We fit out warehouses for single customers and deliver about 50 robots a year, each set up for one site. Customers want a two-armed robot on a wheeled column to take over tote handling in aisles built for people. It lifts totes from the floor or a shelf, carries them through ordinary doorways and sets them down elsewhere. It must also pick light single items, and move sideways along racking without turning.

It works indoors on dry, flat floors with people close by. It must notice a person on any side and stop. If power fails, no load may fall, and staff must be able to free a trapped person without drive power. One person changes the batteries between shifts. Some customers will fit their own tools in place of the hands.

| Need | Target or limit |
|---|---|
| Load | 30 kg resting on each hand, 60 kg on both |
| Holding for any time | 30 kg an arm, 650 mm out from the shoulder |
| Short lifts | 30 kg an arm, 900 mm out |
| Hands' working height | floor to 2,000 mm |
| Single items | up to 0.2 kg |
| Travel speed with load | at least 1.2 m/s |
| Floor slope | up to 1.5° |
| Doorway | 1,000 mm wide, 2,100 mm high |
| Base on the floor | at most 900 × 750 mm |
| Mass without load | at most 350 kg |
| Running time | 8 h a charge, 48 V |
| Heaviest item changed by hand | 16 kg |
| Tool interface | ISO 9409-1-50-4-M6 |
| Emergency stop | category 1, IEC 60204-1 |

The designer's answer:

**Getting the hands from the floor to 2 m**

1. **The shoulders ride on a lift.** A fixed shoulder at 1,000 mm would need an arm of √(1,000² + 650²) = 1,190 mm to work 650 mm out at both ends of the height range. Stretched out level, such an arm would put 30 × 9.81 × 1.19 = 350 N m on the shoulder from the load alone, and at both ends of the range it would be too straight to level a palm. An 800 mm lift moves the shoulders between 682 and 1,482 mm, so a 1.0 m arm is enough.

2. **A ball screw drives the lift.** A belt hoist is lighter, but one broken belt drops the torso. The lift carries about 108 kg plus 60 kg of load, or 1,650 N. The 2.4 N m motor, a 2:1 belt and a 10 mm lead give 2.4 × 2 × 2π × 0.86 / 0.01 = 2.6 kN. The screw needs only 1,650 × 0.01 / 2π = 2.6 N m to hold, so a 6 N m brake sits on the screw itself, behind the belt. Two size-25 rails take the overhang, here with both arms ahead and the torso upright: (780 N m + 1,650 N × 0.209 m) / (2 × 0.233 m) = 2.4 kN a block.

**Moving sideways without tipping**

3. **Four steered, driven wheels.** Two driven wheels with castors can't move sideways. Mecanum wheels can, but they put the load on small rollers. The wheels stand 620 mm apart lengthways and 450 mm across. They give 4 × 20 / 0.08 = 1,000 N. Speeding 350 kg up at 0.8 m/s² on a 1.5° slope takes about 370 N.

4. **Speed depends on the pose.** I estimate that the loaded robot tips at 2.7 m/s² with its forearms level and elbows at its sides, but at 1.3 m/s² with both arms stretched ahead. The safety relay works this out from the joint angles. Above 2.4 m/s² it allows 1.5 m/s; below that, a 0.1 m/s creep. Poses under 0.8 m/s² are barred.

**Holding 30 kg at arm's length**

5. **Seven joints an arm.** Six would place the palm, but the seventh lets the elbow swing clear of a tote while the palm stays under it. Two waist joints add a 30° lean and ±20° of turn.

6. **Hollow modules with 160:1 strain-wave gears.** Motors in the torso with belts to each joint would lighten the arm, but the belts would have to cross up to six axes. Hollow modules also let the cable run through every axis of the arm. With 30 kg on the palm:

| Joint | Needed, N m | Rated / peak, N m |
|---|---|---|
| Shoulder, full reach | 294 + about 96 for the arm = 390 | 281 / 484 |
| Shoulder, 650 mm out | 191 + about 62 = 253 | 281 / 484 |
| Upper-arm turn | about 221 | 230 / 350 |
| Wrist, the load on a tool of the hand's reach | 294 N × 0.301 m + wrist and tool = 94 | 105 / 200 |
| Waist, both arms ahead | 2 × 390 = 780, up to 943 leaning | 819 / 1,147 |

   Each module has a spring-applied brake. The shoulder's holds 5 × 160 = 800 N m, the waist's 8 × 160 = 1,280 N m. Leaning 30° adds at most 1,650 N × 0.198 m × sin 30° = 163 N m at the waist, so that pose is for short lifts.

7. **Links milled from 7075.** The shoulder yoke is narrow at its cable slot, where 55.6 × 20 mm remains: 390,000 / (55.6 × 20² / 6) = 105 MPa, or about 110 at the M3 holes beside it, against a yield near 480. Turned 6061 tubes join the modules and brackets.

**Hands that carry and pick**

8. **Five fingers in front of a flat palm plate.** A fork would carry totes but couldn't pick. A two-jaw gripper would have to squeeze a tote by its wall. Here the tote lies on the upturned palms, and the fingers take only light items. Alone, the 2 mm palm cover would break: on 50 mm of its crown, 0.18 × 294 × 43 / (50 × 2² / 6) = 68 MPa, above PA12's strength of about 45. So the thumb's base rises to 0.4 mm under the crown and passes the load to the palm plate. Closing that gap bends the cover with only 9.6 × 1,700 × 1 × 0.4 / 43² = 3.5 MPa. The tote bears just ahead of the base, whose front wall takes 294 × 16.8 / 13.6 = 363 N on about 13 × 3.4 mm, or 8 MPa. A worm gearmotor at each knuckle gives 0.25 N m / 0.09 m = 2.8 N at the fingertip and locks itself. The hand bolts to a force sensor with the standard tool face, so other tools fit there.

**Stopping, and working near people**

9. **Three safety lidars.** One looks through the dark front panel and two through slots at the rear corners. From 1.5 m/s at 0.8 m/s² the robot stops in 1.5² / 1.6 = 1.4 m; the field reaches 2.1 m. The 0.7 m between them must cover the hands, 0.38 m ahead of the base, and the response time, which has yet to be worked out.

10. **Ramp first, then cut power.** The stop button ramps all drives down, which takes 1.9 s from full speed. After 2 s two contactors open and the brakes fall in. A separate 24 V battery and three hold-to-run buttons release the arms, the lift, or the waist's turn together with the wheels' parking brakes, and a hexagon key winds the screw by hand. Without the third button, nobody could push the base off a person it had pinned.

**Power and cables**

11. **Two 48 V, 30 Ah packs, low in the base.** They hold 2.9 kWh, a mean of 360 W over 8 h. A single pack would weigh about 28 kg, too much for one person. Two heavy cores and a control cable climb the column in an energy chain of 75 mm radius, then hang in a loop past the waist. From the torso, each arm has a bus that runs from joint to joint.

**Making 50 a year**

12. **No injection moulds.** They wouldn't pay at this number.
- Base frame: laser-cut S235, welded and painted. Threads and screw holes are in the flat plates.
- Column spine: one 6063 extrusion, about 66 m a year, with its rail seats milled in one set-up.
- Yokes and brackets: milled. Where the load is high, the inside corner keeps the 10 mm radius of a ball cutter.
- Module housings, shafts and limb tubes: turned.
- Torso front and tray: formed from ABS sheet and routed. They are large and open, and need draft.
- Other shaped covers: nylon powder printing, with posts or lugs built in where they are screwed.
- Column covers, hatches, deck and the acrylic front panel: laser cut; all but the deck are bent.
- Bought: gears, motors, brakes, bearings, rails, screw, wheel drives, batteries, sensors and computer.

**Assembly and service**

- Weld and coat the frame. Fit the electrics while it lies on its side, then the wheel modules.
- Build the column on the bench, bolt it down and fit its covers.
- Slide in the packs. Fit the base covers, then slide the tray round the column from behind.
- Build and test each joint module before it goes into its link.
- Bolt on the waist, then the chest. The chest frame and its bridge are reamed together and stay a pair.
- Fit the torso shells and head. Hang the arms, and close the shoulders last.
- For service, a hatch held by magnets and one latch screw free each pack. A window in the spine reaches the lift motor.

**Check against the brief**

| Target | Verdict |
|---|---|
| 30 kg on each hand | Met by the sums for a load at rest; fatigue at the shoulder yoke's slot and holes has yet to be worked out. Joints and links carry it to the tool flange, and the thumb's base holds up the palm cover at 8 MPa, against PA12's strength of about 45 |
| Any time at 650 mm | Not shown: 253 of 281 N m, or about 270 with the upper arm level and the forearm bent, rests on an estimated arm mass. The arm has to be weighed, and the shoulder's heating under its covers tested |
| Short lifts at 900 mm | Within peak torque, 390 of 484 N m even at full reach; heating to be tested |
| Floor to 2,000 mm | Missed for a tote flat on the floor: the hands reach down there, but palm up and with its camera and plug a hand is 127 mm high and doesn't fit under it. At 2,000 mm the arm still reaches √(810² − 518²) + 188 = 811 mm out with its palm level |
| 0.2 kg items | To be tested; needs friction of 0.35 at the fingertips |
| 1.2 m/s with load | 1.5 m/s with the arms drawn in; tipping to be tested |
| 1.5° slope | Met by drive force: 370 of 1,000 N |
| Doorway | Met: 841 mm over the wrists, 1,820 mm high |
| Base | Met: 804 × 680 mm with its sockets, and about 815 mm long over the toe guards when the wheels are steered sideways |
| Mass | Specified at 267 kg, an estimate; about 290 is possible and still fits |
| 8 h | To be tested against the 360 W mean |
| 16 kg by hand | Met: 14 kg a pack |
| Tool interface | Met: four M6 on a 50 mm circle, 31.5 mm recess and 63 mm rim on the force sensor |
| Emergency stop | Built as category 1; to be tested |
| Seeing people, releasing them | Seeing: to be tested; the lidars see all round from 0.13 m off the base. Releasing: missed. The buttons release the arms, the lift, the waist's turn and the wheels' parking brakes, but not the waist's lean; the push that the released base and waist need is to be tested |
| Sideways travel | Met: the wheels steer ±135° |
| No falling load | The brakes hold every loaded joint; whether a tote stays on the palms when they fall in is to be tested. The neck has no brake, so the head may sink |

Limits and open points:
- Full load at full reach is for short lifts only.
- Both loaded arms stretched to one side is a barred pose; the buyer has yet to say whether the work needs it.
- The upper-arm turn has only 4 % in hand, on an estimated mass. If the weighed forearm and hand need more than 230 N m, that joint needs a larger module.

Totes must stand 127 mm clear of the floor or shelf to be lifted on the hands. For totes that stand flat, the robot needs a pair of hooks on the tool flanges that lift a tote by its rim and carry it no farther out than the palms do, 100 mm from the flange; they cost the fingers while they are fitted, and it has to be tested that the rims bear the full load and stay hooked when the brakes fall in. The shape of their lips has to be worked out from the rims of the customer's totes.

The waist's lean can't simply be let go, as two loaded arms ahead would press the torso down with up to 943 N m; it needs a way to be wound back by hand, which has to be worked out.

I have yet to put the hooks and the lean's hand winding into the model below. The winding holds up any use near people, and the hooks hold up work with totes that stand flat.

design.py (build123d, millimetres) builds the pieces and their assembly, and ends with product, the parts list, where each made piece names the folder of its shop programs. Part 1 of 6:

FILE: design.py
"""Two-arm handling robot on a lift column and a base with four steered wheels."""

import math
from bisect import bisect
from collections import defaultdict, namedtuple
from functools import cache
from itertools import accumulate

from build123d import *


# ---------------------------------------------------------------- skeleton
HEIGHT = 1820
BASE_W, BASE_L = 680, 800
TRACK = 450
WHEELBASE, WHEEL_R = 620, 80  # as far apart as the steered wheels can stand inside the skirt
STROKE = 800
TORSO_Y = -35
WAIST_Z = 1284
SHOULDER_X, SHOULDER_Z = 307, 1482
UPPER_ARM = 396
ELBOW_OFFSET = 35  # the elbow stands ahead of the upper arm, so that it folds to 135 degrees
FOREARM, WRIST_OFFSET = 300, 113  # the hand's back clears the wrist barrel at 90 degrees
NOD_Z = 1682

# ---------------------------------------------------------------- skin
WALL = 2.5  # arm and head shells
SEAM = 0.4
GROOVE = 1, 0.5  # a seam line within one shell: width, depth
TORSO_WALL, GLUE_GAP = 3.5, 0.2
INSERT_FLANGE = 6, 1.6  # of chevron and collar, behind the front: width, thickness
FLANK_DRAFT, DRAFT = 0.04, 0.02  # of the thermoformed torso front, in mm a mm
TORSO = [  # z, half width, centre facet's half width and depth, crease's half width and depth, flank's depth, back's depth
    (1200, 72, 34, 82, 56, 79, 56, 56),
    (1207, 87, 38, 90, 70, 86, 58, 60),
    (1220, 101, 44, 99, 84, 93, 58, 66),
    (1267, 138, 55, 117, 115, 104, 56, 78),
    (1324, 175, 64, 129, 152, 107, 54, 86),
    (1384, 206, 68, 138, 186, 98, 52, 88),
    (1429, 221, 68, 141, 201, 90, 50, 88),
    (1470, 222, 68, 132, 199, 86, 50, 88),
    (1512, 221, 68, 117, 192, 77, 44, 84),
    (1531, 215, 67, 108, 182, 71, 38, 80),
    (1553, 191, 65, 95, 160, 65, 34, 74),
    (1581, 152, 60, 72, 124, 54, 30, 62),
    (1593, 118, 50, 58, 94, 47, 28, 54)]
CHEVRON = [(68, 1420, 30), (189, 1460, 3), (189, 1442, 4), (70, 1350, 20)]  # half outline: x, z, corner radius
COLLAR, COLLAR_SEAM, COLLAR_CROSS_SEAM = [(121, 1614, 0), (52, 1513, 10)], (62, 1560), 1578
COLLAR_RIM = 4.5, 0.6  # the sunk rim round the collar: width, depth
HEAD_MID = 1752
HEAD = [  # y from the neck, half width, bottom, top, fullness above and below
    (-98, 58, 1700, 1800, 2.8, 2.8),
    (-96, 66, 1692, 1807, 2.8, 2.8),
    (-91, 71, 1685, 1812, 2.8, 2.8),
    (-78, 75, 1665, 1818, 2.8, 2.7),
    (-58, 76.5, 1654, 1820, 2.8, 2.6),
    (-10, 76, 1654, 1819, 2.7, 2.6),
    (30, 68, 1664, 1809, 2.5, 2.4),
    (54, 49, 1688, 1790, 2.3, 2.2),
    (66, 20, 1724, 1767, 2, 2)]
FACE_Y, FACE_FRONT, FACE_BEVEL = -91, -99, 10
FACE_FOLD = [(1749, 0), (1732, 4.5), (1697, 0)]  # the lower facet and the band above it: z, depth behind the front
CAMERA_WINDOW, CAMERA_Z = (112, 27), 1766
NECK = [(1593, 50, 40), (1612, 49, 35), (1640, 47, 30), (1672, 41, 27)]  # z, half width, half depth
SHOULDER_SEAM = 68  # from the shoulder's centre down to the upper-arm cover
SHOULDER_R, SHOULDER_END, ARMPIT = 67, -84, (-65, -47)  # the elbow's crown and inner face; where the blend under it leaves the seam (x) and that face (z)
SHOULDER_FRONT, SHOULDER_WIDEST, SHOULDER_SPLIT, SHOULDER_FULL = -87, -40, 21, 2.6  # y, and the front's fullness
SHOULDER_HOOD = [(SHOULDER_SPLIT, SHOULDER_R, SHOULDER_END, 4), (64, SHOULDER_R, SHOULDER_END, 5), (82, 64, -79, 14), (96, 56, -68, 22), (105, 44, -54, 22), (110, 28, -36, 15)]  # y, crown, inner face, its corners
SHOULDER_DRUM = [(-66, 17, 12), (-62, 33, 25), (-55, 47, 38), (-45, 57, 50), (-34, 62, 58), (-20, 63, 64), (0, 63, 67), (20, 63, 64)]  # y, crown radius, half width at the seam
DRUM_WALL, ROLL = 2, (-15, 120)  # the drum turns inside the shell, and shuts the slot that the arm rises in
SHELL_HOLES = [(-60, -41), (-60, 50)]  # just above the seam: z, x
UPPER_COVER = [  # below the shoulder's centre, half width, front, back, fullness
    (69.5, 67, 67, 67, 2), (97, 68, 67, 68, 2), (120, 71, 68, 70, 2.1), (157, 78, 68, 73, 2.2), (205, 80, 66, 73, 2.3),
    (265, 79, 62.5, 68, 2.1), (300, 78.5, 60.5, 64, 2), (340, 77, 60, 54, 2), (385, 75, 60, 35, 2)]
ARCH_TOP, ARCH_R, ARCH_SLOPE = 98, 50, 40  # the cover's pointed lower edge, above the elbow
ELBOW_R, ELBOW_HALF, ELBOW_EDGE = 64, 76, (30, 36)  # the drum, and the radii of its inner and outer end
ELBOW_FOLD = 45
FOREARM_COVER = [  # ahead of the elbow, half width, bottom, top, fullness
    (85, 49, 49, 49, 2), (102, 52, 52, 54, 2), (130, 61, 59, 66, 2), (165, 67, 62, 73, 2.1), (200, 68, 58, 64, 2.7),
    (234, 69, 50.5, 51, 3.8), (262, 72, 48, 48, 5), (296, 71, 47, 47, 5)]
WRIST_R, WRIST_HALF, WRIST_GAP, WRIST_SEAM = 51.5, 113.5, 22, 109
BARREL = [(50, 57, 20), (44, 68, 24), (44, 83, 60), (WRIST_R, 108, 6)]  # its waist and flare: radius, x, corner radius
WRIST_DRUM = [(-64.5, 18, 94, 12), (-62, 29, 80, 20), (-57, 37, 70, 26), (-48, 42.5, 62, 30), (-32, 47.5, 55, 34), (-10, 50, 52.5, 37)]  # z, radius, rear face and its half width
CUFF_MID, CUFF_FULL, CUFF_WALL = 9, 2.3, 2
CUFF = [(-49, 33, 37), (-40, 45, 51), (-25, 53, 61), (0, 57, 65), (62, 57, 65), (75, 56, 64), (83, 52, 60), (86, 47, 55)]  # ahead of J7, half width, half height
COLUMN_W, COLUMN_TOP, COLUMN_R = 274, 1674, 65
COLUMN_FRONT, COLUMN_BACK = 110, 330
SLOT_W, SLOT_X, SLOT_END = 50, 46, 325
SLOT_TOP = 1470  # clears the trunk when the carriage lies on its stops
SKIRT, CHAMFER_Z, DECK_Z = 40, 226, 278
BASE_WALL, BASE_CORNERS = 3, (26, 60)  # the radii in front and behind
BASE_SIDE = [(-BASE_L / 2, CHAMFER_Z, 7), (-350, DECK_Z, 7)]  # the chamfer's two edges: y, z, radius
TRAY_FRONT, TRAY_FOOT = -330, 240.6  # where the tray meets the covers: y and z
TRAY_WALL = [(TRAY_FOOT - 12, 340.6, 400.6, 60), (305, 336.6, 396.6, 58), (322, 321, 392, 70), (425, 294, 386, 72)]  # the outer wall with its ledge: z, half width, rear face, corner radius
TRAY_LIP = [(-300, 291, 60), (-230, 330, 100), (200, 352, 600), (420, 421)]  # the lip on the walls, which rises to the rear and slopes inward there: y, z, radius
TRAY = [(309, -310, 300), (296, -220, 400), (288, 255, 200), (256, 344, 20)]  # half plan of its floor: x, y, corner radius
TRAY_DRAFT, TRAY_EDGE, TRAY_COVE, TRAY_LEDGE = 3, 8, 3, 14  # degrees; the radii on the lip, round the floor and on the ledge
GUARD = [(50, 39), (50, 33, 2), (30, 33), (25, 20, 3), (-42, 20, 3), (-47, 31), (-67, 31), (-72, 18, 4), (-90, 18, 6), (-97, 28, 8), (-97, 39)]  # a wheel's toe guard: outward from the tyre's middle, z, corner radius
PANEL = [(134, SKIRT), (101, CHAMFER_Z), (141, DECK_Z)]  # the dark front panel's edge
LIGHT_H = 28

# ---------------------------------------------------------------- screws: class 12.9 in joints and lift, and all in metal with thread locker
PITCH = {2: 0.4, 2.5: 0.45, 3: 0.5, 4: 0.7, 5: 0.8, 6: 1, 8: 1.25, 10: 1.5}
TAP_DRILL = {2: 1.6, 2.5: 2.05, 3: 2.5, 4: 3.3, 5: 4.2, 6: 5, 8: 6.8, 10: 8.5}
CLEAR = {2: 2.4, 2.5: 2.9, 3: 3.4, 4: 4.5, 5: 5.5, 6: 6.6, 8: 9, 10: 11}
CAP_HEAD = {2: 3.8, 2.5: 4.5, 3: 5.5, 4: 7, 5: 8.5, 6: 10, 8: 13, 10: 16}
COUNTERBORE = {2: 4.5, 2.5: 5.5, 3: 6.5, 4: 8, 5: 10, 6: 11, 8: 14, 10: 18}
SUNK_HEAD = 2.24  # ISO 10642, in diameters
PILOT_HOLE = 2.3  # for 2.9 tapping screws in plastic


# ---------------------------------------------------------------- joint modules
class Module(namedtuple("Module", "name d gear ledge race spline flex pcd bolts bolt bite out out_pcd out_bolt grip out_length pilot dowel can stator stack brake ratio rated peak speed watts")):
    """Depths run back from the output face. d, gear: the reducer's diameter and length; pcd, bolts, bolt, bite: its mounting screws;
    out: the output flange; grip: what its screws clamp; can: the motor housing's diameter."""

    seat = property(lambda m: m.gear + FLANGE)  # the face that the link carries
    wall = property(lambda m: m.gear + 10 + m.stack)  # the housing's rear bearing wall
    back = property(lambda m: m.wall + 9)
    board = property(lambda m: m.back + m.brake + 5.5)
    length = property(lambda m: m.board + 8.5)
    brake_pcd = property(lambda m: m.can - 15)


# Cup sets in slim bearings: size 25 (85 across), 32 (110), 32 and 45 (155). The motor limits the two smaller modules, the gear the two larger ones.
SMALL = Module("Small", 92, 37, 7, 15, 13, 64, 82, 8, 4, 9, 65, 46, 5, 5, 12, 26, 3, 72, 64, 20, 10, 160, 105, 200, 180, 480)
MEDIUM = Module("Medium", 110, 50, 10, 20, 17, 81, 100, 8, 5, 9, 82, 58, 6, 6, 16, 30, 4, 88, 80, 27, 12, 160, 230, 350, 160, 920)
LARGE = Module("Large", 120, 50, 10, 20, 17, 81, 109, 12, 5, 9, 82, 62, 8, 8, 20, 30, 6, 96, 88, 28, 14, 160, 281, 484, 100, 1000)
WAIST = Module("Waist", 155, 63, 13, 26, 22, 115, 140, 12, 6, 14, 118, 84, 10, 10, 25, 36, 6, 122, 114, 38, 16, 160, 819, 1147, 50, 1050)
FLANGE, CAP_T, GEAR_YIELD = 6, 2, 0.7
BOLT_START = 22.5  # eight screws to an output flange; the dowel stands at 180 degrees
SHAFT_BORE, SHAFT_END, SHAFT_SEAT, SHAFT_BODY, SHAFT_COLLAR = 20, 24, 25, 28, 31
SHAFT_FLAT = 11.55  # from the axis: it drives the wave generator, and holds the brake's hub
ROTOR_BEARING = 25, 28.8, 37, 7  # 6805: bore, between the rings, outside, width
TUBE_BORE, TUBE_D, TUBE_HEAD, TUBE_MOUTHS = 16, 19, 22, (1.5, 0.4)  # both mouths are chamfered for the cable
PRESS, BOND, SLIP = 0.02, 0.06, 0.03  # on the diameter: interference of a press fit; gaps of a seat with retaining compound, and of a close one
K5 = 0.012  # the interference of a bearing's turning ring
BOARD_D, BOARD_HOLE, BOARD_PCD, BOARD_T = 61, 21, 53, 1.6
PHASE_ANGLES, PHASE_PAD_R, LEAD_HOLE = (144, 180, 216), 27, 5  # the driver's three bridges, and the way of the motor's leads through wall and brake
HALL_ANGLE, BRAKE_GRIP = 19, 6  # the way of the stator's Hall lead; what the brake's screws clamp, their heads sunk below its back
BRIDGE_R, BRIDGE_SPREAD, FET_H, GAP_PAD = (18.5, 24.5), 12, 1, 1  # the transistors' ring, and their degrees to each side of a phase
PAD_SQUEEZE = 0.2  # the cap presses the gap pad onto the transistors
OUTPUT_TRACK, READER_GAP = 13.6, 1.5  # the mean radius of the output ring's two tracks; both rings' distance from the board
POLE, POLE_PAIRS = 2, 32  # of the motor's encoder ring, as its reader, an AS5304, asks
MOTOR_TRACK = POLE * POLE_PAIRS / math.pi
RING_SEAT, RING_T = 18, 2.3  # the output encoder ring on the centre tube
PLUG_SLOT = 17, 8.4  # passes a bus plug of 15 x 7
SOCKET_R, SOCKET_ANGLES = 21, (60, 300)  # the driver's two bus sockets

# ---------------------------------------------------------------- arm links
Yoke = namedtuple("Yoke", "cheek near far centre radius root cove", defaults=[0])  # the cheek's thickness; the plate's two faces, its centre behind the cheek and its radius; half width and radius at the corner
J1_FACE, J2_FACE, RING = 205, 34, 18
COVE = 10  # of a 20 mm ball mill
CUTTER_R = 10.5  # inside corners that a long 20 mm end mill leaves
SHOULDER_YOKE = Yoke(20, 69, 83, J2_FACE, 42, 32, COVE)
ELBOW_YOKE = Yoke(14, 67, 83, RING / 2 + LARGE.seat, 47, 36, COVE)
WRIST_RING = 14
WRIST_YOKE = Yoke(10, 52, 62, WRIST_RING / 2 + SMALL.seat, 32, 26)
UPPER_TUBE, FORE_TUBE, DISC = 148, 100, 12
TUBE_TOP = SHOULDER_YOKE.far + MEDIUM.seat  # below the shoulder's centre
TUBE_START = ELBOW_YOKE.far + SMALL.seat  # ahead of the elbow
J6_FACE = 1
UPPER_SCREWS = [(45, 224, 4), (33, 279, 0)]  # angle inward from the front, depth below the shoulder, tube's radius under that of its ends
FORE_SCREWS = 158, 192
WRIST_SCREW = 30, 58
TOOL_PCD, TOOL_PILOT, TOOL_DOWEL, TOOL_RIM = 50, 31.5, 6, 63  # ISO 9409-1-50-4-M6
SENSOR_D, SENSOR_L = 70, 26

# ---------------------------------------------------------------- hand, from the tool flange
PALM_X, PALM_T, PALM_HALF, PALM_L, PALM_ROOT = 37, 5, 48, 112, 10
FINGER_PITCH, FINGER_HALF, KNUCKLE_S = 23.5, 9, 122
PHALANX, FINGER_TIP = 45, 45
ROD_PIN, TIP_PIN = (3, 8.6), (-4.2, -4.2)  # about the knuckle and the middle joint
FINGER_SCREWS = [(-51, -5), (-51, 5)]
KNUCKLE_PIN, BUSH_D, LEAD_PLUG = 4, 9, (7.4, 3.4)  # the slot passes a five-way SH plug
GRASP = 5, 100  # the hollow of the palm, where a handle lies
THUMB_X, THUMB_Z, SWIVEL_Z, SWIVEL_S, THUMB_S = 3, 43, 15, 24, 48.5
PALM_COVER = [(PALM_ROOT + 0.3, -16, 42, 36), (20, -18, 42, 40), (34, -19, 43, 42), (52, -16, 44, 41), (64, -6, 33, 30), (74, 7, 14, 14), (84, 14, 6, 6), (PALM_L, 15.5, 5, 5)]  # s, the palm's face, its upper and lower radius
FINGER_DRIVE = 0.25, 0.4, 60  # N m rated and peak, degrees a second: 0.26 W of the 0.5 W that leave the worm, and 80 N on its wheel's teeth at peak
HAND_BACK = 60
HAND_SCREWS = [(15, -41), (15, 41), (58, -41), (58, 41)]
HAND_BOARD, HAND_BOARD_S = (44, 84), 86
HAND_FEED = -14.5  # across the board: its supply plug lies flat, 6.1 high in a gap of 8.4, and faces the wrist

# ---------------------------------------------------------------- waist, chest and neck
WAIST_RING = -5, -27
WAIST_YOKE = Yoke(20, 79.5, 99, WAIST_RING[0] + WAIST.seat, 54, 50, COVE)
YAW_FACE = WAIST_Z + WAIST_YOKE.far
CHEST_HALF, CHEST_LOW, CHEST_DECK, CHEST_TOP = J1_FACE - LARGE.seat, 1422, 1468, 1542
CHEST_DEPTH, CHEST_ROOM, CHEST_WALL_TOP = 78, 63, 1510  # half depths outside and inside the front and back walls, which carry the arms past the shoulder modules' pockets
CHEST_CABLE = -68, 55  # the way of the bus from the yaw module down to the pitch module
SADDLE_AT, SADDLE_SCREW, SADDLE_T = (72, 1484), 18, 11  # the trunk's strain relief on the front wall
CHEST_POCKET = LARGE.length - LARGE.seat + 7  # for a shoulder module and its cable
BRIDGE_T = 8
BRIDGE_SCREWS, BRIDGE_DOWELS = ([(s * (CHEST_HALF - RING / 2), y) for s in (-1, 1) for y in ys] for ys in ((-28, 28), (0,)))
BRIDGE_DOWEL = 8, 16  # the dowels pass the Bridge's share of the arms' moment; their holes are reamed through both pieces together
TORSO_BOLTS, BLOCK_D = {"upper": (155, -46, 1556), "lower": (150, -92, 1335)}, 16  # the faces of the blocks that are glued into the front
TORSO_TOP_SCREW, TORSO_SIDE_SCREW = (100, 16), (50, 1432)
TORSO_BOARD, TORSO_BOARD_AT = (90, 56), (72, -20)
TORSO_PLUGS = {"trunk": (0, -18), "left arm": (0, 20), "right arm": (-22, 20), "waist": (22, 20), "neck": (-40, 4), "voice": (-26, -20)}
BUS_FUSES, BUS_FUSE = {"left arm": 40, "right arm": 40, "waist": 40}, (-5.4, -20.5)  # amperes; from each socket to its fuse holder
SERVO = 28.5, 46.5, 34, 11.25  # width, length, height, from the horn to the near end
SERVO_HOLES, HORN_PCD = [(x, y) for x in (-8, 32) for y in (-11, 11)], 16
NECK_FOOT, NECK_PLATE = CHEST_TOP + BRIDGE_T + SERVO[2] + 2, 8.3
HEAD_SPLIT, HEAD_SCREWS = -16.25, [(x, z) for x in (-52, 52) for z in (1712, 1785)]

# ---------------------------------------------------------------- column
RAIL_X, RAIL_Y, RAIL_Z, RAIL_L, RAIL_PITCH = 70, 174, 352, 1200, 60  # size 25: 23 wide, 40 high with its block
CARRIAGE_Y, CARRIAGE_Z, BLOCK_Z, BLOCK_HOLES = (118, 134), (1188, 1480), (1217, 1450), 35
WEB_W, WEB_Z, WEB_FRONT, WEB_SCREWS = 20, (1245, 1385), 92, (1261, 1297, 1333, 1369)
SCREW_Y, NUT_Z, NUT_PCD, SCREW_LEAD = 172, 1302, 51, 10
FOOT_Z, FOOT_Y, FOOT_HALF = (250, 272), (128, 345), 160
SPINE_Z, SPINE_BACK, SPINE_HALF, TROUGH = (FOOT_Z[1], 1590), 324, 128, 52
CHAIN_BAY = 92, 213  # the trough's wide part: half width, front
SPINE_PORTS = [(s * x, y) for s in (-1, 1) for x, y in ((118, 184), (118, 314), (62, 314))]
SPINE_DOWELS, DOWEL_DEEP = [(-62, 200), (62, 200)], 18
SERVICE_WINDOW = 50, (290, 590), 20  # in the spine's back, for the lift motor and its belt screws: half width, heights, corner radius
RAIL_W, RAIL_LEDGE = 23, (5, 3)
LEDGE_X = RAIL_X + RAIL_W / 2 + 1, RAIL_X + RAIL_W / 2  # the right rail has room to follow the carriage; the left one is pushed against its ledge
FOOT_BOLTS = [(x, y) for x in (-148, 148) for y in (145, 200, 330)]
SUPPORT_Z, SUPPORT_HEIGHT = (365, 400), 34
MOTOR_Y, PULLEY_Z, PULLEY_TEETH, BELT_PITCH = SCREW_Y + 105.1, 235, (56, 28), 5
PULLEY_HUB, PULLEY_ROOM = 18, 52  # radii: of the hubs, and of the frame's openings round the belt
MOTOR_Z, MOTOR_L, MOTOR_PLAY = FOOT_Z[0] + 10, 234, 1.5  # the motor slides in its seat to tension the belt
KEY, KEY_Z = 5, (FOOT_Z[1] + 4, FOOT_Z[1] + 18)  # DIN 6885, for the screw's brake
SCREW_JOURNAL, MOTOR_SHAFT, MOTOR_KEY, PULLEY_KEY_Z, PULLEY_LOW = 17, 19, 6, (-14, 8), -20  # about the belt's middle
COVER_T, COVER_BEND, COVER_SPLIT = 2, 3, 220
COVER_RIBS, COVER_SCREWS = (200, 240), (450, 820, 1190, 1560)
CHAIN_X, CHAIN_Y, CHAIN_Z = 75, 262, (1020, 1467)  # the energy chain turns on a radius of ten diameters of its cables
CHAIN_D, CHAIN_END_H, CHAIN_WAY, CHAIN_END_SCREW = 24, 30, (14, 28), 23

# ---------------------------------------------------------------- base
FLOOR_Z, TOP_Z, FRAME_WEB = (48, 56), (240, 250), 6
BAY_Y, BAY_X, FRAME_X = 167, 125, 296
WHEEL_FORK = Yoke(14, 92, 106, 44, 45, 45, COVE)
CROSS_HOLE, LONG_HOLE = (84, 0, 138), (44, 40, 200)  # for cables in the webs: diameter and place
TYRE_W, STEER_D, STEER_PCD = 40, 100, 84
BATTERY_X, BATTERY_HALF, BATTERY_H = (62, 312), 115, 170
HANDLE_D, HANDLE_OUT, HANDLE_RECESS = 16, 14, (120, 80, 26)  # the bar, and its axis from the pack's face; width, height and depth of the recess behind it: 32 for the fingers
HATCH_HALF, HATCH_Z, REAR_HALF = 135, (43.5, 237), 110
HATCH_T, HATCH_BEND, HATCH_FLANGES = 1.5, 1.5, (28, 58)  # the lower flange lies under the floor plate, the upper one under the top plate
HATCH_GRIP, HATCH_MAGNETS = (90, 20, 186), ((320, FLOOR_Z[0]), (289, TOP_Z[0]))  # width, height and level; x and z
DECK_T, DECK_POST = 3, 25
DECK_SCREWS, TRAY_SCREWS = [(100, -290), (100, -100), (100, 90)], [(170, -230), (260, -100), (170, 90), (240, 220)]
COVER_LUGS, LUG_T = {"front": [(150, -350), (286, -200)], "rear": [(150, 360), (286, 200)], "panel": [(70, 360)]}, 12
GUARD_PLAN = [(50, 77, 24), (-36, 77, 30), (-97, 30, 20)]  # half of it: outward, along, corner radius
GUARD_SCREWS, GUARD_LUG = [(-34, y) for y in (-30, 30)], 6  # in the fork's cheek
SKIRT_LUG = 315, 152
PANEL_UNITS = {"Power button": (-75, 195), "Charging port": (-25, 195), "Ethernet socket": (25, 195), "USB socket": (75, 195)}
Unit = namedtuple("Unit", "at size grams bought")
FLOOR_UNITS = {
    "Computer": Unit((0, -238), (180, 110, 70), 1900, "industrial computer 12 V 90 W with CAN FD and tilt sensor, fanless"),
    "Converter 24 V": Unit((-82, 265), (74, 160, 36), 650, "DC-DC converter 48 V to 24 V 15 A, with remote on and off"),
    "Converter 12 V": Unit((0, 222), (70, 74, 32), 350, "DC-DC converter 48 V to 12 V 15 A, with remote on and off"),
    "Lift driver": Unit((82, 240), (74, 110, 36), 450, "servo driver 48 V 20 A, 60 A peak, with safe torque off, two brake outputs, a release input that shorts the motor, second encoder input and chopper"),
    "Safety relay": Unit((82, 318), (74, 40, 100), 420, "programmable safety relay 24 V, two channels, with contactor feedback, three scanner ports with field switching, and speed and position monitoring by CAN"),
    "Release battery": Unit((-82, 368), (74, 40, 90), 450, "lithium buffer battery 24 V 2.5 Ah with charger, protection circuit and 10 A fuse"),
    "Braking resistor": Unit((82, 356), (74, 30, 20), 200, "braking resistor 3 ohm 50 W, 250 W for 5 s")}
CONTACTOR_Y, RADIO_Y = (292, 345), -250
LIDAR_R, LIDAR_BODY, LIDAR_HEAD, LIDAR_H, SCAN_PLANE = 28, 45, 25, 86, 62  # it scans 270 degrees, this far from its foot
LIDAR_SCREWS = [(-10, -18), (-10, 18)]
FRONT_LIDAR, LIDAR_POST, REAR_LIDAR = (0, -366), 25, (312, 372)  # one stands close behind the dark panel; one hangs in each rear corner
SCAN_SLOT, SCAN_SIDE, SCAN_REAR = 24, 150, 195  # the open slot through which a rear one looks along side and back: its height, and where it runs out in each
POWER_BOARD, POWER_BOARD_Y = (100, 120), -95
POWER_PLUGS = {"battery left": (28, 48), "charger": (0, 48), "battery right": (-28, 48), "to contactors": (-32, 8), "converter 24": (4, 8), "converter 12": (32, 8),
               "from contactors": (-32, -12), "trunk": (-4, -12), "lift": (26, -12), "front left": (36, -34), "rear left": (12, -34), "rear right": (-12, -34), "front right": (-36, -34),
               "computer": (-24, -52), "relay": (0, -52), "light": (24, -52), "release": (-40, -47)}
PACK_FUSES, PACK_FUSE = {"battery left": 40, "charger": 25, "battery right": 40}, 11.5  # amperes; from each plug to its fuse holder
LIGHT_BOARD, FLOOR_FRONT = (230, 16), -370  # the board stands upright on the floor plate's front edge, facing the diffuser
LIGHT_FEED = 95, 3

ADD, CUT, KEEP = Mode.ADD, Mode.SUBTRACT, Mode.INTERSECT
FAR = 2000
ALONG_X = Plane.YZ  # sketch in y, z; depth in x
ALONG_Y = Plane((0, 0, 0), x_dir=(0, 0, 1), z_dir=(0, 1, 0))  # sketch in z, x; depth in y


# ================================================================ sketches and features
def polar(r, angle):
    return r * math.cos(math.radians(angle)), r * math.sin(math.radians(angle))


def ring_of(pcd, count, start=0.0):
    return [polar(pcd / 2, start + 360 * k / count) for k in range(count)]


def grid(xs, ys):
    return [(x, y) for x in xs for y in ys]


def both(v):
    return -v, v


def whole(half):
    """A closed outline from its half at +u."""
    return [*half, *((-p[0], *p[1:]) for p in reversed(half))]


def outline(corners):
    """A closed wire through corners (u, v), (u, v, radius) or (u, v, -chamfer)."""
    points, ends = [Vector(c[0], c[1]) for c in corners], []
    for k, (c, p) in enumerate(zip(corners, points)):
        a, b = (points[k - 1] - p).normalized(), (points[(k + 1) % len(points)] - p).normalized()
        r, half = c[2] if len(c) > 2 else 0, math.radians(a.get_angle(b)) / 2
        back = r / math.tan(half) if r > 0 else -r
        ends.append((p + a * back, p + (a + b).normalized() * (r / math.sin(half) - r) if r > 0 else None, p + b * back))
    edges = []
    for (start, middle, end), following in zip(ends, ends[1:] + ends[:1]):
        if middle is not None:
            edges.append(Edge.make_three_point_arc(start, middle, end))
        elif (end - start).length > 1e-6:
            edges.append(Edge.make_line(start, end))
        if (following[0] - end).length > 1e-6:
            edges.append(Edge.make_line(end, following[0]))
    return Wire(edges)


def inset(corners, by):
    """The outline moved inward by one distance, or by one for each side."""
    points = [Vector(c[0], c[1]) for c in corners]
    sides = [(q - p).normalized() for p, q in zip(points, points[1:] + points[:1])]
    turn = math.copysign(1, sum(p.cross(q).Z for p, q in zip(points, points[1:] + points[:1])))
    by, out = by if isinstance(by, list) else [by] * len(points), []
    for k, (c, p) in enumerate(zip(corners, points)):
        a, b = sides[k - 1], sides[k]
        q = p + (b * by[k - 1] - a * by[k]) * (turn / a.cross(b).Z)
        r = c[2] if len(c) > 2 else 0
        out.append((q.X, q.Y, r and max(r - math.copysign(max(by[k - 1], by[k], key=abs), by[k] * turn * a.cross(b).Z), 0.6)))
    return out


def chorded(corners, count=4):
    """The outline with each radius cut as a few chords: the conical steps inside a round shell."""
    runs = [(edge, count if edge.geom_type == GeomType.CIRCLE else 1) for edge in outline(corners).order_edges()]
    return [tuple(edge @ (k / n))[:2] for edge, n in runs for k in range(n)]


def prism(corners, a, b, plane=Plane.XY):
    return Solid.extrude(plane.offset(a) * Face(outline(corners)), plane.z_dir * (b - a))


def front_prism(corners, y0, y1):
    """Corners (x, z), drawn out along y."""
    return prism(corners, -y1, -y0, Plane.XZ)


def box(xs, ys, zs):
    return Solid.make_box(abs(xs[1] - xs[0]), abs(ys[1] - ys[0]), abs(zs[1] - zs[0]), Plane((min(xs), min(ys), min(zs))))


def rod(d, start, way, length):
    return Solid.make_cylinder(d / 2, length, Plane(start, z_dir=way))


def lathe(profile, plane=Plane.XY):
    """A body turned about the plane's normal from corners (radius, z)."""
    return plane * Solid.revolve(Plane.XZ * Face(outline(profile)), 360, Axis.Z)


def pad(corners, a, b, plane=Plane.XY, mode=ADD):
    """Feature: an outline extruded from a to b."""
    with BuildSketch(plane.offset(a)) as sketch:
        add(Face(outline(corners)))
    extrude(sketch.sketch, b - a, dir=plane.z_dir, mode=mode)


def block(xs, ys, zs, mode=ADD, r=0):
    """Feature: a block, its upright edges rounded."""
    pad([(xs[0], ys[0], r), (xs[1], ys[0], r), (xs[1], ys[1], r), (xs[0], ys[1], r)], *zs, mode=mode)


def boss(d, a, b, at=((0, 0),), plane=Plane.XY, mode=ADD):
    """Feature: round bosses from a to b."""
    with BuildSketch(plane.offset(a)) as sketch:
        with Locations(*at):
            Circle(d / 2)
    extrude(sketch.sketch, b - a, dir=plane.z_dir, mode=mode)


def holes(d, a, b, at=((0, 0),), plane=Plane.XY):
    boss(d, a, b, at, plane, CUT)


def turned(profile, at=((0, 0),), plane=Plane.XY, mode=ADD):
    """Feature: a profile (radius, z) revolved about each place."""
    shape = lathe(profile)
    add([plane * Pos(*p) * shape for p in at], mode=mode)


def seat(d, a, b, at=((0, 0),), plane=Plane.XY, lead=0.5):
    """Feature: a bore from its mouth a to b, with a lead-in chamfer."""
    turned([(0, a), (d / 2 + lead, a), (d / 2, a + math.copysign(lead, b - a)), (d / 2, b), (0, b)], at, plane, CUT)


def blended(d, centre, corners, r, near, a, b, plane=Plane.XY):
    """Feature: a round boss and an outline as one pad, with the cutter's radius r in the inside corners near the given places."""
    with BuildSketch(plane.offset(a)) as sketch:
        with Locations(centre):
            Circle(d / 2)
        add(Face(outline(corners)))
        fillet([sketch.vertices().sort_by_distance((*p, 0))[0] for p in near], r)
    extrude(sketch.sketch, b - a, dir=plane.z_dir)


def tapped(m, a, b, at=((0, 0),), plane=Plane.XY):
    """Feature: blind threads from their mouth a to b, drilled two pitches deeper."""
    way, core = math.copysign(1, b - a), TAP_DRILL[m] / 2
    floor = b + way * 2 * PITCH[m]
    turned([(0, a), (m / 2, a), (m / 2, b), (core, b), (core, floor), (0, floor + way * core * math.tan(math.radians(20)))], at, plane, CUT)


def counterbored(m, a, floor, b, at, plane=Plane.XY):
    """Feature: clearance holes from a to b, with room for a cap screw's head down to floor."""
    turned([(0, a), (COUNTERBORE[m] / 2, a), (COUNTERBORE[m] / 2, floor), (CLEAR[m] / 2, floor), (CLEAR[m] / 2, b), (0, b)], at, plane, CUT)


# ================================================================ lofted skins
def eased(rows, count):
    """Rows at even steps, on curves that pass through the given ones and never overshoot them."""
    steps = [math.hypot(b[0] - a[0], max(abs(v - u) for u, v in zip(a[1:], b[1:]))) for a, b in zip(rows, rows[1:])]
    rates = [[(v - u) / h for u, v in zip(a, b)] for a, b, h in zip(rows, rows[1:], steps)]
    slopes = [rates[0], *([2 * p * q / (p + q) if p * q > 0 else 0 for p, q in zip(a, b)] for a, b in zip(rates, rates[1:])), rates[-1]]
    out = []
    for i in range(count):
        s, k = i * sum(steps) / (count - 1), 0
        while k < len(steps) - 1 and s > steps[k]:
            s, k = s - steps[k], k + 1
        t, h = s / steps[k], steps[k]
        out.append([(1 + 2 * t) * (1 - t) ** 2 * a + t * (1 - t) ** 2 * h * p + t * t * (3 - 2 * t) * b + t * t * (t - 1) * h * q for a, b, p, q in zip(rows[k], rows[k + 1], slopes[k], slopes[k + 1])])
    return out


def oval(u0, u1, v0, v1, mid, above, below):
    """24 points round a superellipse that is widest at v = mid; fullness 2 is an ellipse, 6 nearly square."""
    points = []
    for way, high, n in ((1, v1 - mid, above), (-1, v0 - mid, below)):
        turns = [k * math.pi / 400 for k in range(401)]
        fine = [Vector((u0 + u1) / 2 + way * (u1 - u0) / 2 * math.copysign(abs(math.cos(t)) ** (2 / n), math.cos(t)), mid + high * abs(math.sin(t)) ** (2 / n)) for t in turns]
        run = [0, *accumulate((b - a).length for a, b in zip(fine, fine[1:]))]
        for s in (run[-1] * k / 12 for k in range(12)):
            i = bisect(run, s) - 1
            points.append(fine[i] + (fine[i + 1] - fine[i]) * ((s - run[i]) / (run[i + 1] - run[i])))
    return points


def smooth_skin(rows, section, plane, wall=0.0, closed=(False, False), count=14, seam=3):
    """A loft along the plane's normal through ovals; with wall, the room inside it, which runs past an open end."""
    rows = eased(rows, count)
    nets = [[Vector(p.X, p.Y, row[0]) for p in oval(*section(*row[1:]))] for row in rows]
    if wall:
        inner = []
        for k, net in enumerate(nets):
            before, after, moved = nets[max(k - 1, 0)], nets[min(k + 1, count - 1)], []
            for i, p in enumerate(net):
                along, rise = (net[(i + 1) % 24] - net[i - 1]).normalized(), after[i] - before[i]
                inward = Vector(-along.Y, along.X)
                slope = rise.dot(inward) / rise.Z
                moved.append(p + (inward - Vector(0, 0, slope)) * (wall / math.hypot(1, slope)))
            z = sum(p.Z for p in moved) / 24
            if k in (0, count - 1):
                z = net[0].Z + (wall if closed[k > 0] else -0.5) * (-1 if k else 1)
            inner.append([Vector(p.X, p.Y, z) for p in moved])
        nets = inner
    return Solid.make_loft([plane * Wire([Edge.make_spline(net[seam:] + net[:seam], periodic=True, parameters=list(range(25)))]) for net in nets])


def facet_skin(rows, section, plane, wall=0.0, closed=(False, False), count=14, even=False):
    """A loft along the plane's normal through outlines with rounded corners; with wall, the room inside it. With even, the wall keeps its thickness round sloping corners too."""
    rows = [list(row) for row in rows]
    for k, way in ((0, 1), (-1, -1)):
        if wall and closed[k]:
            near = rows[k + way]
            rows[k] = [a + (b - a) * wall / abs(near[0] - rows[k][0]) for a, b in zip(rows[k], near)]
        elif wall:
            rows[k][0] -= way * 0.5
    rows = eased(rows, count)
    shapes, wires = [section(*row[1:]) for row in rows], []
    for k, (row, corners) in enumerate(zip(rows, shapes)):
        a, b, depths = max(k - 1, 0), min(k + 1, count - 1), []
        for i, p in enumerate(corners):
            j = (i + 1) % len(corners)
            side = Vector(corners[j][0] - p[0], corners[j][1] - p[1]).normalized()
            drift = sum(side.cross(Vector(shapes[b][n][0] - shapes[a][n][0], shapes[b][n][1] - shapes[a][n][1])).Z for n in (i, j)) / 2
            depths.append(wall * math.hypot(1, drift / (rows[b][0] - rows[a][0])))
        moved = inset(corners, depths) if wall else corners
        if wall and even:
            moved = [(u, v, corners[i][2] - wall * wall / max(depths[i - 1], depths[i])) for i, (u, v, _) in enumerate(moved)]
        wires.append(plane.offset(row[0]) * outline(moved))
    return Solid.make_loft(wires)


@cache
def torso_skin(wall=0.0):
    def section(w, c, f, e, g, s, b):
        return whole([(c, -f, 90), (e, -g, 14), (w - FLANK_DRAFT * (s + b / 2), -s, 22), (w, b / 2, 26), (w - 0.42 * b, b, 26)])
    ends = [(y, z + inward * (wall + DRAFT * (62 - y))) for z, inward, ys in ((TORSO[0][0], 1, (-200, 100)), (TORSO[-1][0], -1, (100, -200))) for y in ys]
    return facet_skin(TORSO, section, Plane.XY, wall, (True, True), 32, True) & prism(ends, *both(FAR), ALONG_X)


@cache
def head_skin(wall=0.0):
    return smooth_skin([(-y, *rest) for y, *rest in reversed(HEAD)], lambda w, z0, z1, above, below: (-w, w, z0, z1, HEAD_MID - (1820 - z1) / 8, above, below), Plane.XZ, wall, (True, True), 18)


@cache
def neck_skin(wall=0.0):
    return smooth_skin(NECK, lambda w, d: (-w, w, -d, d, 0, 2.4, 2.4), Plane.XY, wall, count=6)


@cache
def shoulder_skin(wall=0.0):
    """About the left shoulder's centre: an elbow, lofted through sections that fan out from the armpit. It is open behind."""
    r, end, low, count = SHOULDER_R - wall, SHOULDER_END + wall, wall - SHOULDER_SEAM, 17
    first, last = Vector(end, 0, ARMPIT[1] + 1.5 * wall), Vector(ARMPIT[0] + 1.5 * wall, 0, low)
    bend, back, wires = r * math.pi / 2, Vector(0, SHOULDER_SPLIT - SEAM + wall), []
    for k in range(count):
        s = k * (bend - end - low) / (count - 1) + end
        turn = min(max(s, 0), bend) / r
        inner, outer = first + (last - first) * (k / (count - 1)), Vector(r * math.sin(turn) + min(s, 0), 0, r * math.cos(turn) - max(s - bend, 0))
        width, deep = (outer - inner).length, SHOULDER_WIDEST - SHOULDER_FRONT - wall
        front = [inner + (outer - inner) * (p.X / width) + Vector(0, SHOULDER_WIDEST - p.Y) for p in oval(0, width, -deep, deep, 0, SHOULDER_FULL, SHOULDER_FULL)[:13]]
        step = (front[1] - front[0]).length
        crown = Edge.make_spline(front, [Vector(0, -step), Vector(0, step)], parameters=list(range(13)), scale=False)
        wires.append(Wire([crown, Edge.make_line(front[-1], inner + back), Edge.make_line(inner + back, outer + back), Edge.make_line(outer + back, front[0])]))
    return Solid.make_loft(wires)


@cache
def drum_skin(wall=0.0):
    """About the left shoulder's centre."""
    def section(r, foot):
        low = -SHOULDER_SEAM
        lean = math.asin(r / math.hypot(foot, low)) - math.atan2(foot, -low)
        x0, x1 = foot - 8 * math.tan(lean), foot + (r - low) * math.tan(lean)
        return [(-x0, low - 8), (x0, low - 8), (x1, r, 0.98 * r), (-x1, r, 0.98 * r)]
    return facet_skin([(-y, *rest) for y, *rest in reversed(SHOULDER_DRUM)], section, Plane.XZ, wall, (False, True), 12)


@cache
def hood_skin(wall=0.0):
    """About the left shoulder's centre: a barrel about y that runs in to the torso. Its underside slants for the arm at the start of its roll."""
    def section(r, end, corner):
        half, slant = (180 - ROLL[0]) / 4, math.radians(ROLL[0])
        crown = [(*polar(r / math.cos(math.radians(half)), 90 - k * half), 0.99 * r) for k in (3, 1)]
        return [(end, (end * math.sin(slant) - r) / math.cos(slant), corner), *crown, (end, r, corner)]
    return facet_skin([(-y, *rest) for y, *rest in reversed(SHOULDER_HOOD)], section, Plane.XZ, wall, (True, False), 14)


@cache
def upper_skin(wall=0.0):
    """About the shoulder's centre."""
    return smooth_skin([(-down, *rest) for down, *rest in reversed(UPPER_COVER)], lambda w, front, back, n: (-w, w, -front, back, (back - front) / 2, n, n), Plane.XY, wall)


@cache
def forearm_skin(wall=0.0):
    """About the elbow's centre."""
    return smooth_skin(FOREARM_COVER, lambda w, low, high, n: (-w, w, -low, high, 0, n, n), Plane.XZ, wall)


def wrist_barrel(wall=0.0):
    half = [*BARREL, (WRIST_R, WRIST_HALF, -1)]
    profile = [*((r, -x, corner) for r, x, corner in reversed(half)), *half, (0, WRIST_HALF), (0, -WRIST_HALF)]
    if wall:
        profile = [corner[:2] for corner in inset(profile, [wall] * (len(profile) - 2) + [0, wall])]
    return lathe(profile, Plane((0, -FOREARM, 0), x_dir=(0, -0.6, 0.8), z_dir=(1, 0, 0)))


@cache
def cuff_skin(wall=0.0):
    """In the wrist yoke's coordinates: a dome over J7 that runs forward into a round rim."""
    mid = CUFF_MID - WRIST_YOKE.centre
    return smooth_skin(CUFF, lambda w, h: (-w, w, mid - h, mid + h, mid, CUFF_FULL, CUFF_FULL), Plane.YZ, wall, count=22, seam=18)


@cache
def tray_skin(wall=0.0):
    """A raised rim round three sides of the deck; it runs out past the tray's front and foot."""
    front, lip_z = -BASE_L / 2 - 20, TRAY_LIP[0][1]

    def lip_edges(shape):
        edges = [e for f in shape.faces() if abs(f.normal_at().X) < 1e-6 and f.normal_at().Z > 0.5 and f.center().Z > DECK_Z + 1 for e in f.edges()]
        return [e for e in edges if edges.count(e) == 1 and e.center().Y > front + 10]
    leans = [[(a[k] - b[k]) / (b[0] - a[0]) for k in (1, 2)] for a, b in zip(TRAY_WALL, TRAY_WALL[1:])]
    rows = []
    for k, (z, half, rear, r) in enumerate(TRAY_WALL):
        below, above = leans[max(k - 1, 0)], leans[min(k, len(leans) - 1)]
        sunk = wall * math.sin((math.atan(below[0]) + math.atan(above[0])) / 2) / math.cos((math.atan(above[0]) - math.atan(below[0])) / 2)
        side, back = (wall * math.hypot(1, lean) - sunk * lean for lean in (below[0], (below[1] + above[1]) / 2))
        rows.append(Plane.XY.offset(z - sunk) * outline(whole([(half - side, front - 20), (half - side, rear - back, r - wall)])))
    with BuildPart() as tray:
        add(Solid(Shell([Face(f.outer_wire()) if f.is_planar else f for f in Solid.make_loft(rows, ruled=True).faces()])))
        for level, way in ((1, -1), (2, 1)):
            fillet([e for e in tray.edges() if e.center().Y > front and all(abs(v.Z - rows[level].center().Z) < 1e-3 for v in e.vertices())], TRAY_LEDGE + way * wall)
        pad(inset([(front, 0), (front, lip_z), *TRAY_LIP, (TRAY_LIP[-1][0], 0)], wall), *both(BASE_W), ALONG_X, KEEP)
        fillet(lip_edges(tray), TRAY_EDGE - wall)
        with BuildPart(mode=Mode.PRIVATE) as room:
            with BuildSketch(Plane.XY.offset(DECK_Z - wall)):
                add(Face(outline(inset(whole([(TRAY[0][0], front - 40), *TRAY]), -wall))))
            extrude(amount=200, taper=-TRAY_DRAFT)
            fillet(room.edges().group_by(Axis.Z)[0].filter_by(lambda e: e.center().Y > front), TRAY_COVE + wall)
        add(room.part, mode=CUT)
        fillet([e for e in lip_edges(tray) if room.part.distance_to(e @ 0.5) < 1e-3], TRAY_EDGE - wall)
    return tray.part


@cache
def base_skin(wall=0.0):
    """The covers' skin under the tray and in front of it, open below."""
    low, (front, rear), (knee, brow) = SKIRT - 2 * wall, BASE_CORNERS, BASE_SIDE
    plan = prism(inset(whole([(BASE_W / 2, -BASE_L / 2, front), (BASE_W / 2, BASE_L / 2, rear)]), wall), low, HEIGHT)
    plan &= front_prism(inset(whole([(BASE_W / 2, 0), (BASE_W / 2, TRAY_FOOT), TRAY_WALL[1][1::-1]]), wall), *both(BASE_L))
    lip = TRAY_LIP[0][1]
    nose = brow[0] + (lip - brow[1]) * (brow[0] - knee[0]) / (brow[1] - knee[1])
    deck, rim = (prism(inset([(knee[0], 0), knee, top, (FAR, top[1]), (FAR, 0)], wall), *both(BASE_W), ALONG_X) for top in (brow, (nose, lip, brow[2])))
    return plan & deck if wall else (plan & deck) + (plan & rim & tray_skin() & box(both(FAR), (-FAR, TRAY_FRONT), (DECK_Z - 2, FAR)))


# ================================================================ standard parts
def hex_socket(across, a, b):
    pad([polar(across / math.sqrt(3), 60 * k) for k in range(6)], a, b, mode=CUT)


@cache
def make_cap_screw(m, length):
    with BuildPart() as screw:
        boss(m, -length, 0)
        boss(CAP_HEAD[m], 0, m)
        hex_socket({2: 1.5, 2.5: 2, 3: 2.5, 4: 3, 5: 4, 6: 5, 8: 6, 10: 8}[m], 0.45 * m, m)
    return screw.part


@cache
def make_button_screw(m, length):
    r, high = 0.95 * m, 0.55 * m
    with BuildPart() as screw:
        turned([(0, -length), (m / 2, -length), (m / 2, 0), (r, 0), (0.55 * r, high), (0, high)])
        hex_socket({3: 2, 4: 2.5, 5: 3}[m], 0.4 * high, high)
    return screw.part


@cache
def make_countersunk_screw(m, length):
    r = SUNK_HEAD * m / 2
    with BuildPart() as screw:
        turned([(0, -length), (m / 2, -length), (m / 2, m / 2 - r), (r, 0), (0, 0)])
        hex_socket(2 * m / 3, -0.44 * m, 0)
    return screw.part


@cache
def make_tapping_screw(d, length):
    with BuildPart() as screw:
        turned([(0, -length), (0.1 * d, -length), (d / 2, 0.8 * d - length), (d / 2, 0), (0.95 * d, 0), (0.95 * d, 0.8 * d), (0, 0.8 * d)])
    return screw.part


@cache
def make_set_screw(m, length):
    with BuildPart() as screw:
        boss(m, -length, 0)
        hex_socket(m / 2, -m / 2, 0)
    return screw.part


@cache
def make_pin(d, length):
    with BuildPart() as pin:
        boss(d, 0, length)
    return pin.part


@cache
def make_standoff(m, length):
    """A hexagon spacer, tapped above, with a stud below."""
    with BuildPart() as post:
        pad([polar(CAP_HEAD[m] / math.sqrt(3), 60 * k) for k in range(6)], 0, length)
        boss(m, -2 * m, 0)
        holes(m, length - min(length - 0.5, 2.5 * m), length)
    return post.part


@cache
def make_ring(bore, outside, width):
    with BuildPart() as ring:
        boss(outside, 0, width)
        holes(bore, 0, width)
    return ring.part


def make_inner_ring(size):
    return make_ring(size[0], size[1], size[3])


def make_outer_ring(size):
    return make_ring(size[1] + 0.1, size[2], size[3])


# ================================================================ joint module: the output face is z = 0, the motor lies toward -z
def mount_holes(m):
    return ring_of(m.pcd, m.bolts, 180 / m.bolts)


def output_holes(m):
    return ring_of(m.out_pcd, 8, BOLT_START)


def tie_holes(m):
    return ring_of(m.pcd, 2)


def brake_holes(m):
    return ring_of(m.brake_pcd, 3, 75)


def lead_holes(m):
    return [polar(max(m.brake_pcd / 2 - 1, PHASE_PAD_R), angle) for angle in (*PHASE_ANGLES, HALL_ANGLE)]

def race_line(m, gap):
    """The crossed rollers' track, from the front backward."""
    r, middle = m.out / 2 + gap, -(m.race + 5) / 2
    return [(r, middle + 3.5), (r + 3.5, middle), (r, middle - 3.5)]


@cache
def make_bearing_ring(m):
    """The crossed-roller bearing's outer ring, with a ledge for the mounting screws' heads."""
    r, rim = m.out / 2 + 0.2, m.pcd / 2 - CAP_HEAD[m.bolt] / 2 - 0.5
    with BuildPart() as ring:
        turned([(r + 3, -2), (rim, -2), (rim, -m.ledge), (m.d / 2, -m.ledge), (m.d / 2, m.spline - m.gear), (r, m.spline - m.gear), *race_line(m, 0.2)[::-1], (r, -5), (r + 3, -5)])
        holes(CLEAR[m.bolt], -m.gear, 0, mount_holes(m))
        holes(CLEAR[4], -m.gear, 0, tie_holes(m))
    return ring.part


@cache
def make_lip_seal(m):
    r = m.out / 2
    with BuildPart() as seal:
        turned([(r + 3.2, -2), (r + 3.2, -5), (r + 0.05, -5), (r + 0.05, -2)])
    return seal.part


@cache
def make_shaft_seal(m):
    """Fast on the flexspline's hub, its lip on the wave generator: it keeps the grease out of the rotor shaft."""
    hub, cam = -m.race - 3, m.spline - m.gear + 0.05
    with BuildPart() as seal:
        turned([(10.5, hub), (14, hub), (14, cam), (10.5, cam + 2.5)])
    return seal.part


@cache
def make_output_ring(m):
    """The bearing's inner ring and output flange, with its pilot and dowel."""
    r, p = m.out / 2, m.pilot / 2 - 0.02
    with BuildPart() as ring:
        turned([(TUBE_HEAD / 2 + 0.1, 3), (p - 0.5, 3), (p, 2.5), (p, 0), (r, 0), *race_line(m, 0), (r, -m.race), (TUBE_D / 2, -m.race), (TUBE_D / 2, 0), (TUBE_HEAD / 2 + 0.1, 0)])
        holes(m.out_bolt, m.grip - m.out_length - 3, 0, output_holes(m))
        boss(m.dowel - 0.02, 0, 4, [(-m.out_pcd / 2, 0)])
    return ring.part


@cache
def make_flexspline(m):
    r = m.flex / 2
    with BuildPart() as cup:
        turned([(TUBE_D / 2 + 0.5, -m.race), (r, -m.race), (r, 3 - m.gear), (r - 0.8, 3 - m.gear), (r - 0.8, -m.race - 1), (r - 10, -m.race - 1), (r - 10, -m.race - 3), (TUBE_D / 2 + 0.5, -m.race - 3)])
    return cup.part


@cache
def make_circular_spline(m):
    r = m.flex / 2 + 0.2
    with BuildPart() as ring:
        turned([(r, m.spline - m.gear), (m.d / 2, m.spline - m.gear), (m.d / 2, -m.gear), (shield_d(m) / 2, -m.gear), (shield_d(m) / 2, 2 - m.gear), (r, 2 - m.gear)])
        holes(CLEAR[m.bolt], -m.gear, 0, mount_holes(m))
        holes(CLEAR[4], -m.gear, 0, tie_holes(m))
    return ring.part


def hub_flat(a, b):
    """Feature: the flat in a hub's bore that lies on the rotor shaft's."""
    block((SHAFT_FLAT + SLIP / 2, SHAFT_END / 2 + 1), both(4), (a, b))


@cache
def make_wave_generator(m):
    r, front, back = m.flex / 2 - 1, m.spline - m.gear, 3 - m.gear
    with BuildPart() as cam:
        turned([(SHAFT_END / 2, front), (16, front), (16, front - 2), (r - 6, front - 2), (r - 6, front), (r, front), (r, back), (SHAFT_END / 2, back)])
        hub_flat(back, front)
    return cam.part


def shield_d(m):
    return m.stator + 3


def housing_profile(m):
    """Outside from the front backward, and inside from the back forward."""
    g, can, bore, room = -m.gear, m.can / 2, m.stator / 2, m.can / 2 - 2.5
    ring, end = (ROTOR_BEARING[2] + SLIP) / 2, CAP_T - m.length
    outside = [(m.d / 2 - 0.5, g), (m.d / 2, g - 0.5), (m.d / 2, -m.seat), (can - SLIP, -m.seat), (can - SLIP, -m.seat - 12), (can - 0.4, -m.seat - 13), (can - 0.4, end + 0.5), (can - 0.9, end)]
    rear = [(room + 0.5, end), (room, end + 0.5), (room, -m.back), (ring - 2, -m.back)]
    front = [(ring - 2, -m.wall - 7), (ring, -m.wall - 7), (ring, -m.wall - 0.5), (ring + 0.5, -m.wall), (bore - 1.5, -m.wall), (bore - 1.5, 1 - m.wall), (bore, 1 - m.wall),
             (bore, g - 4.5), (bore + 0.5, g - 4), (shield_d(m) / 2, g - 4), (shield_d(m) / 2, g - 0.5), (shield_d(m) / 2 + 0.5, g)]
    return outside, rear, front


@cache
def make_motor_housing(m):
    with BuildPart() as housing:
        turned([p for run in housing_profile(m) for p in run])
        holes(CLEAR[m.bolt], -m.seat, -m.gear, mount_holes(m))
        holes(4, -m.seat, -m.gear, tie_holes(m))
        holes(3, -m.back, -m.wall, brake_holes(m))
        holes(LEAD_HOLE, -m.back, 1 - m.wall, lead_holes(m))
    return housing.part


def shield_profile(m):
    """Outside from the motor's side forward, and inside back again."""
    g, r, ring = -m.gear, shield_d(m) / 2 - 0.02, (ROTOR_BEARING[2] + SLIP) / 2
    return ([(ring + 3, g - 8), (ring + 3.5, g - 7.5), (ring + 3.5, g - 4), (r - 0.5, g - 4), (r, g - 3.5), (r, g + 1.5), (r - 0.5, g + 2)],
            [(ring - 2, g + 2), (ring - 2, g - 1), (ring, g - 1), (ring, g - 7.5), (ring + 0.5, g - 8)])


@cache
def make_bearing_shield(m):
    with BuildPart() as shield:
        turned([p for run in shield_profile(m) for p in run])
    return shield.part


def shaft_profile(m):
    """The outside, from the wave generator's end to the encoder's."""
    g, end, ring, body, collar = -m.gear, (SHAFT_END - SLIP) / 2, (SHAFT_SEAT + K5) / 2, SHAFT_BODY / 2, SHAFT_COLLAR / 2
    front, tail = g + m.spline, -m.back - m.brake
    return [(end - 0.5, front), (end, front - 0.5), (end, g + 3), (ring - 0.2, g + 3), (ring, g + 2.5), (ring, g - 8), (body, g - 8), (body, g - 9), (collar, g - 9), (collar, g - 11),
            (body, g - 11), (body, 0.5 - m.wall), (body - 0.5, -m.wall), (ring, -m.wall), (ring, -m.back - 0.5), (ring - 0.2, -m.back - 1), (end, -m.back - 1), (end, tail + 0.5), (end - 0.5, tail)]


def shaft_flats(m):
    return (3 - m.gear, m.spline - m.gear), (-m.back - m.brake, -m.back - 1)


@cache
def make_rotor_shaft(m):
    outside = shaft_profile(m)
    with BuildPart() as shaft:
        turned([*outside, (SHAFT_BORE / 2, outside[-1][1]), (SHAFT_BORE / 2, outside[0][1])])
        for span in shaft_flats(m):
            block((SHAFT_FLAT, SHAFT_END), both(6), span, CUT)
    return shaft.part


def centre_tube_profile(m):
    """The outside, from the head to the encoder ring's shoulder and seat."""
    r, end, tail = (TUBE_D - BOND) / 2, (RING_SEAT - BOND) / 2, READER_GAP - m.board
    return [(TUBE_HEAD / 2 - 0.3, 3), (TUBE_HEAD / 2, 2.7), (TUBE_HEAD / 2, 0), (r, 0), (r, -m.race), (r - 0.1, -m.race - 1), (r - 0.1, tail + RING_T), (end, tail + RING_T), (end, tail + 0.3), (end - 0.3, tail)]


@cache
def make_centre_tube(m):
    outside, r, (head, tail) = centre_tube_profile(m), TUBE_BORE / 2, TUBE_MOUTHS
    face, end = outside[0][1], outside[-1][1]
    with BuildPart() as tube:
        turned([*outside, (r + tail, end), (r, end + tail), (r, face - head), (r + head, face)])
    return tube.part


def air_gap(m):
    return 0.62 * m.stator / 2


@cache
def make_stator(m):
    """Laminations with a narrower end winding in front."""
    r, bore, front, back = (m.stator - BOND) / 2, air_gap(m) + 0.4, -m.gear - 9, 1 - m.wall
    with BuildPart() as stator:
        turned([(bore, front), (r - 2, front), (r - 2, front - 2.5), (r, front - 2.5), (r, back), (bore, back)])
    return stator.part


@cache
def make_rotor(m):
    with BuildPart() as rotor:
        turned([((SHAFT_BODY + BOND) / 2, 2 - m.wall), (air_gap(m), 2 - m.wall), (air_gap(m), -m.gear - 11), ((SHAFT_BODY + BOND) / 2, -m.gear - 11)])
    return rotor.part


@cache
def make_brake(m):
    """Spring-applied; its three posts carry the driver board."""
    r, disc, front, back = m.can / 2 - 3, m.brake_pcd / 2 - 5, -m.back, -m.back - m.brake
    with BuildPart() as brake:
        turned([(16, front), (r, front), (r, back), (18.5, back), (18.5, front - 4.7), (disc, front - 4.7), (disc, front - 1.8), (16, front - 1.8)])
        boss(6, -m.board, back, ring_of(BOARD_PCD, 3))
        holes(3, -m.board, 9.5 - m.board, ring_of(BOARD_PCD, 3))
        counterbored(3, back, front - BRAKE_GRIP, front, brake_holes(m))
        holes(LEAD_HOLE, back, front, lead_holes(m))
    return brake.part
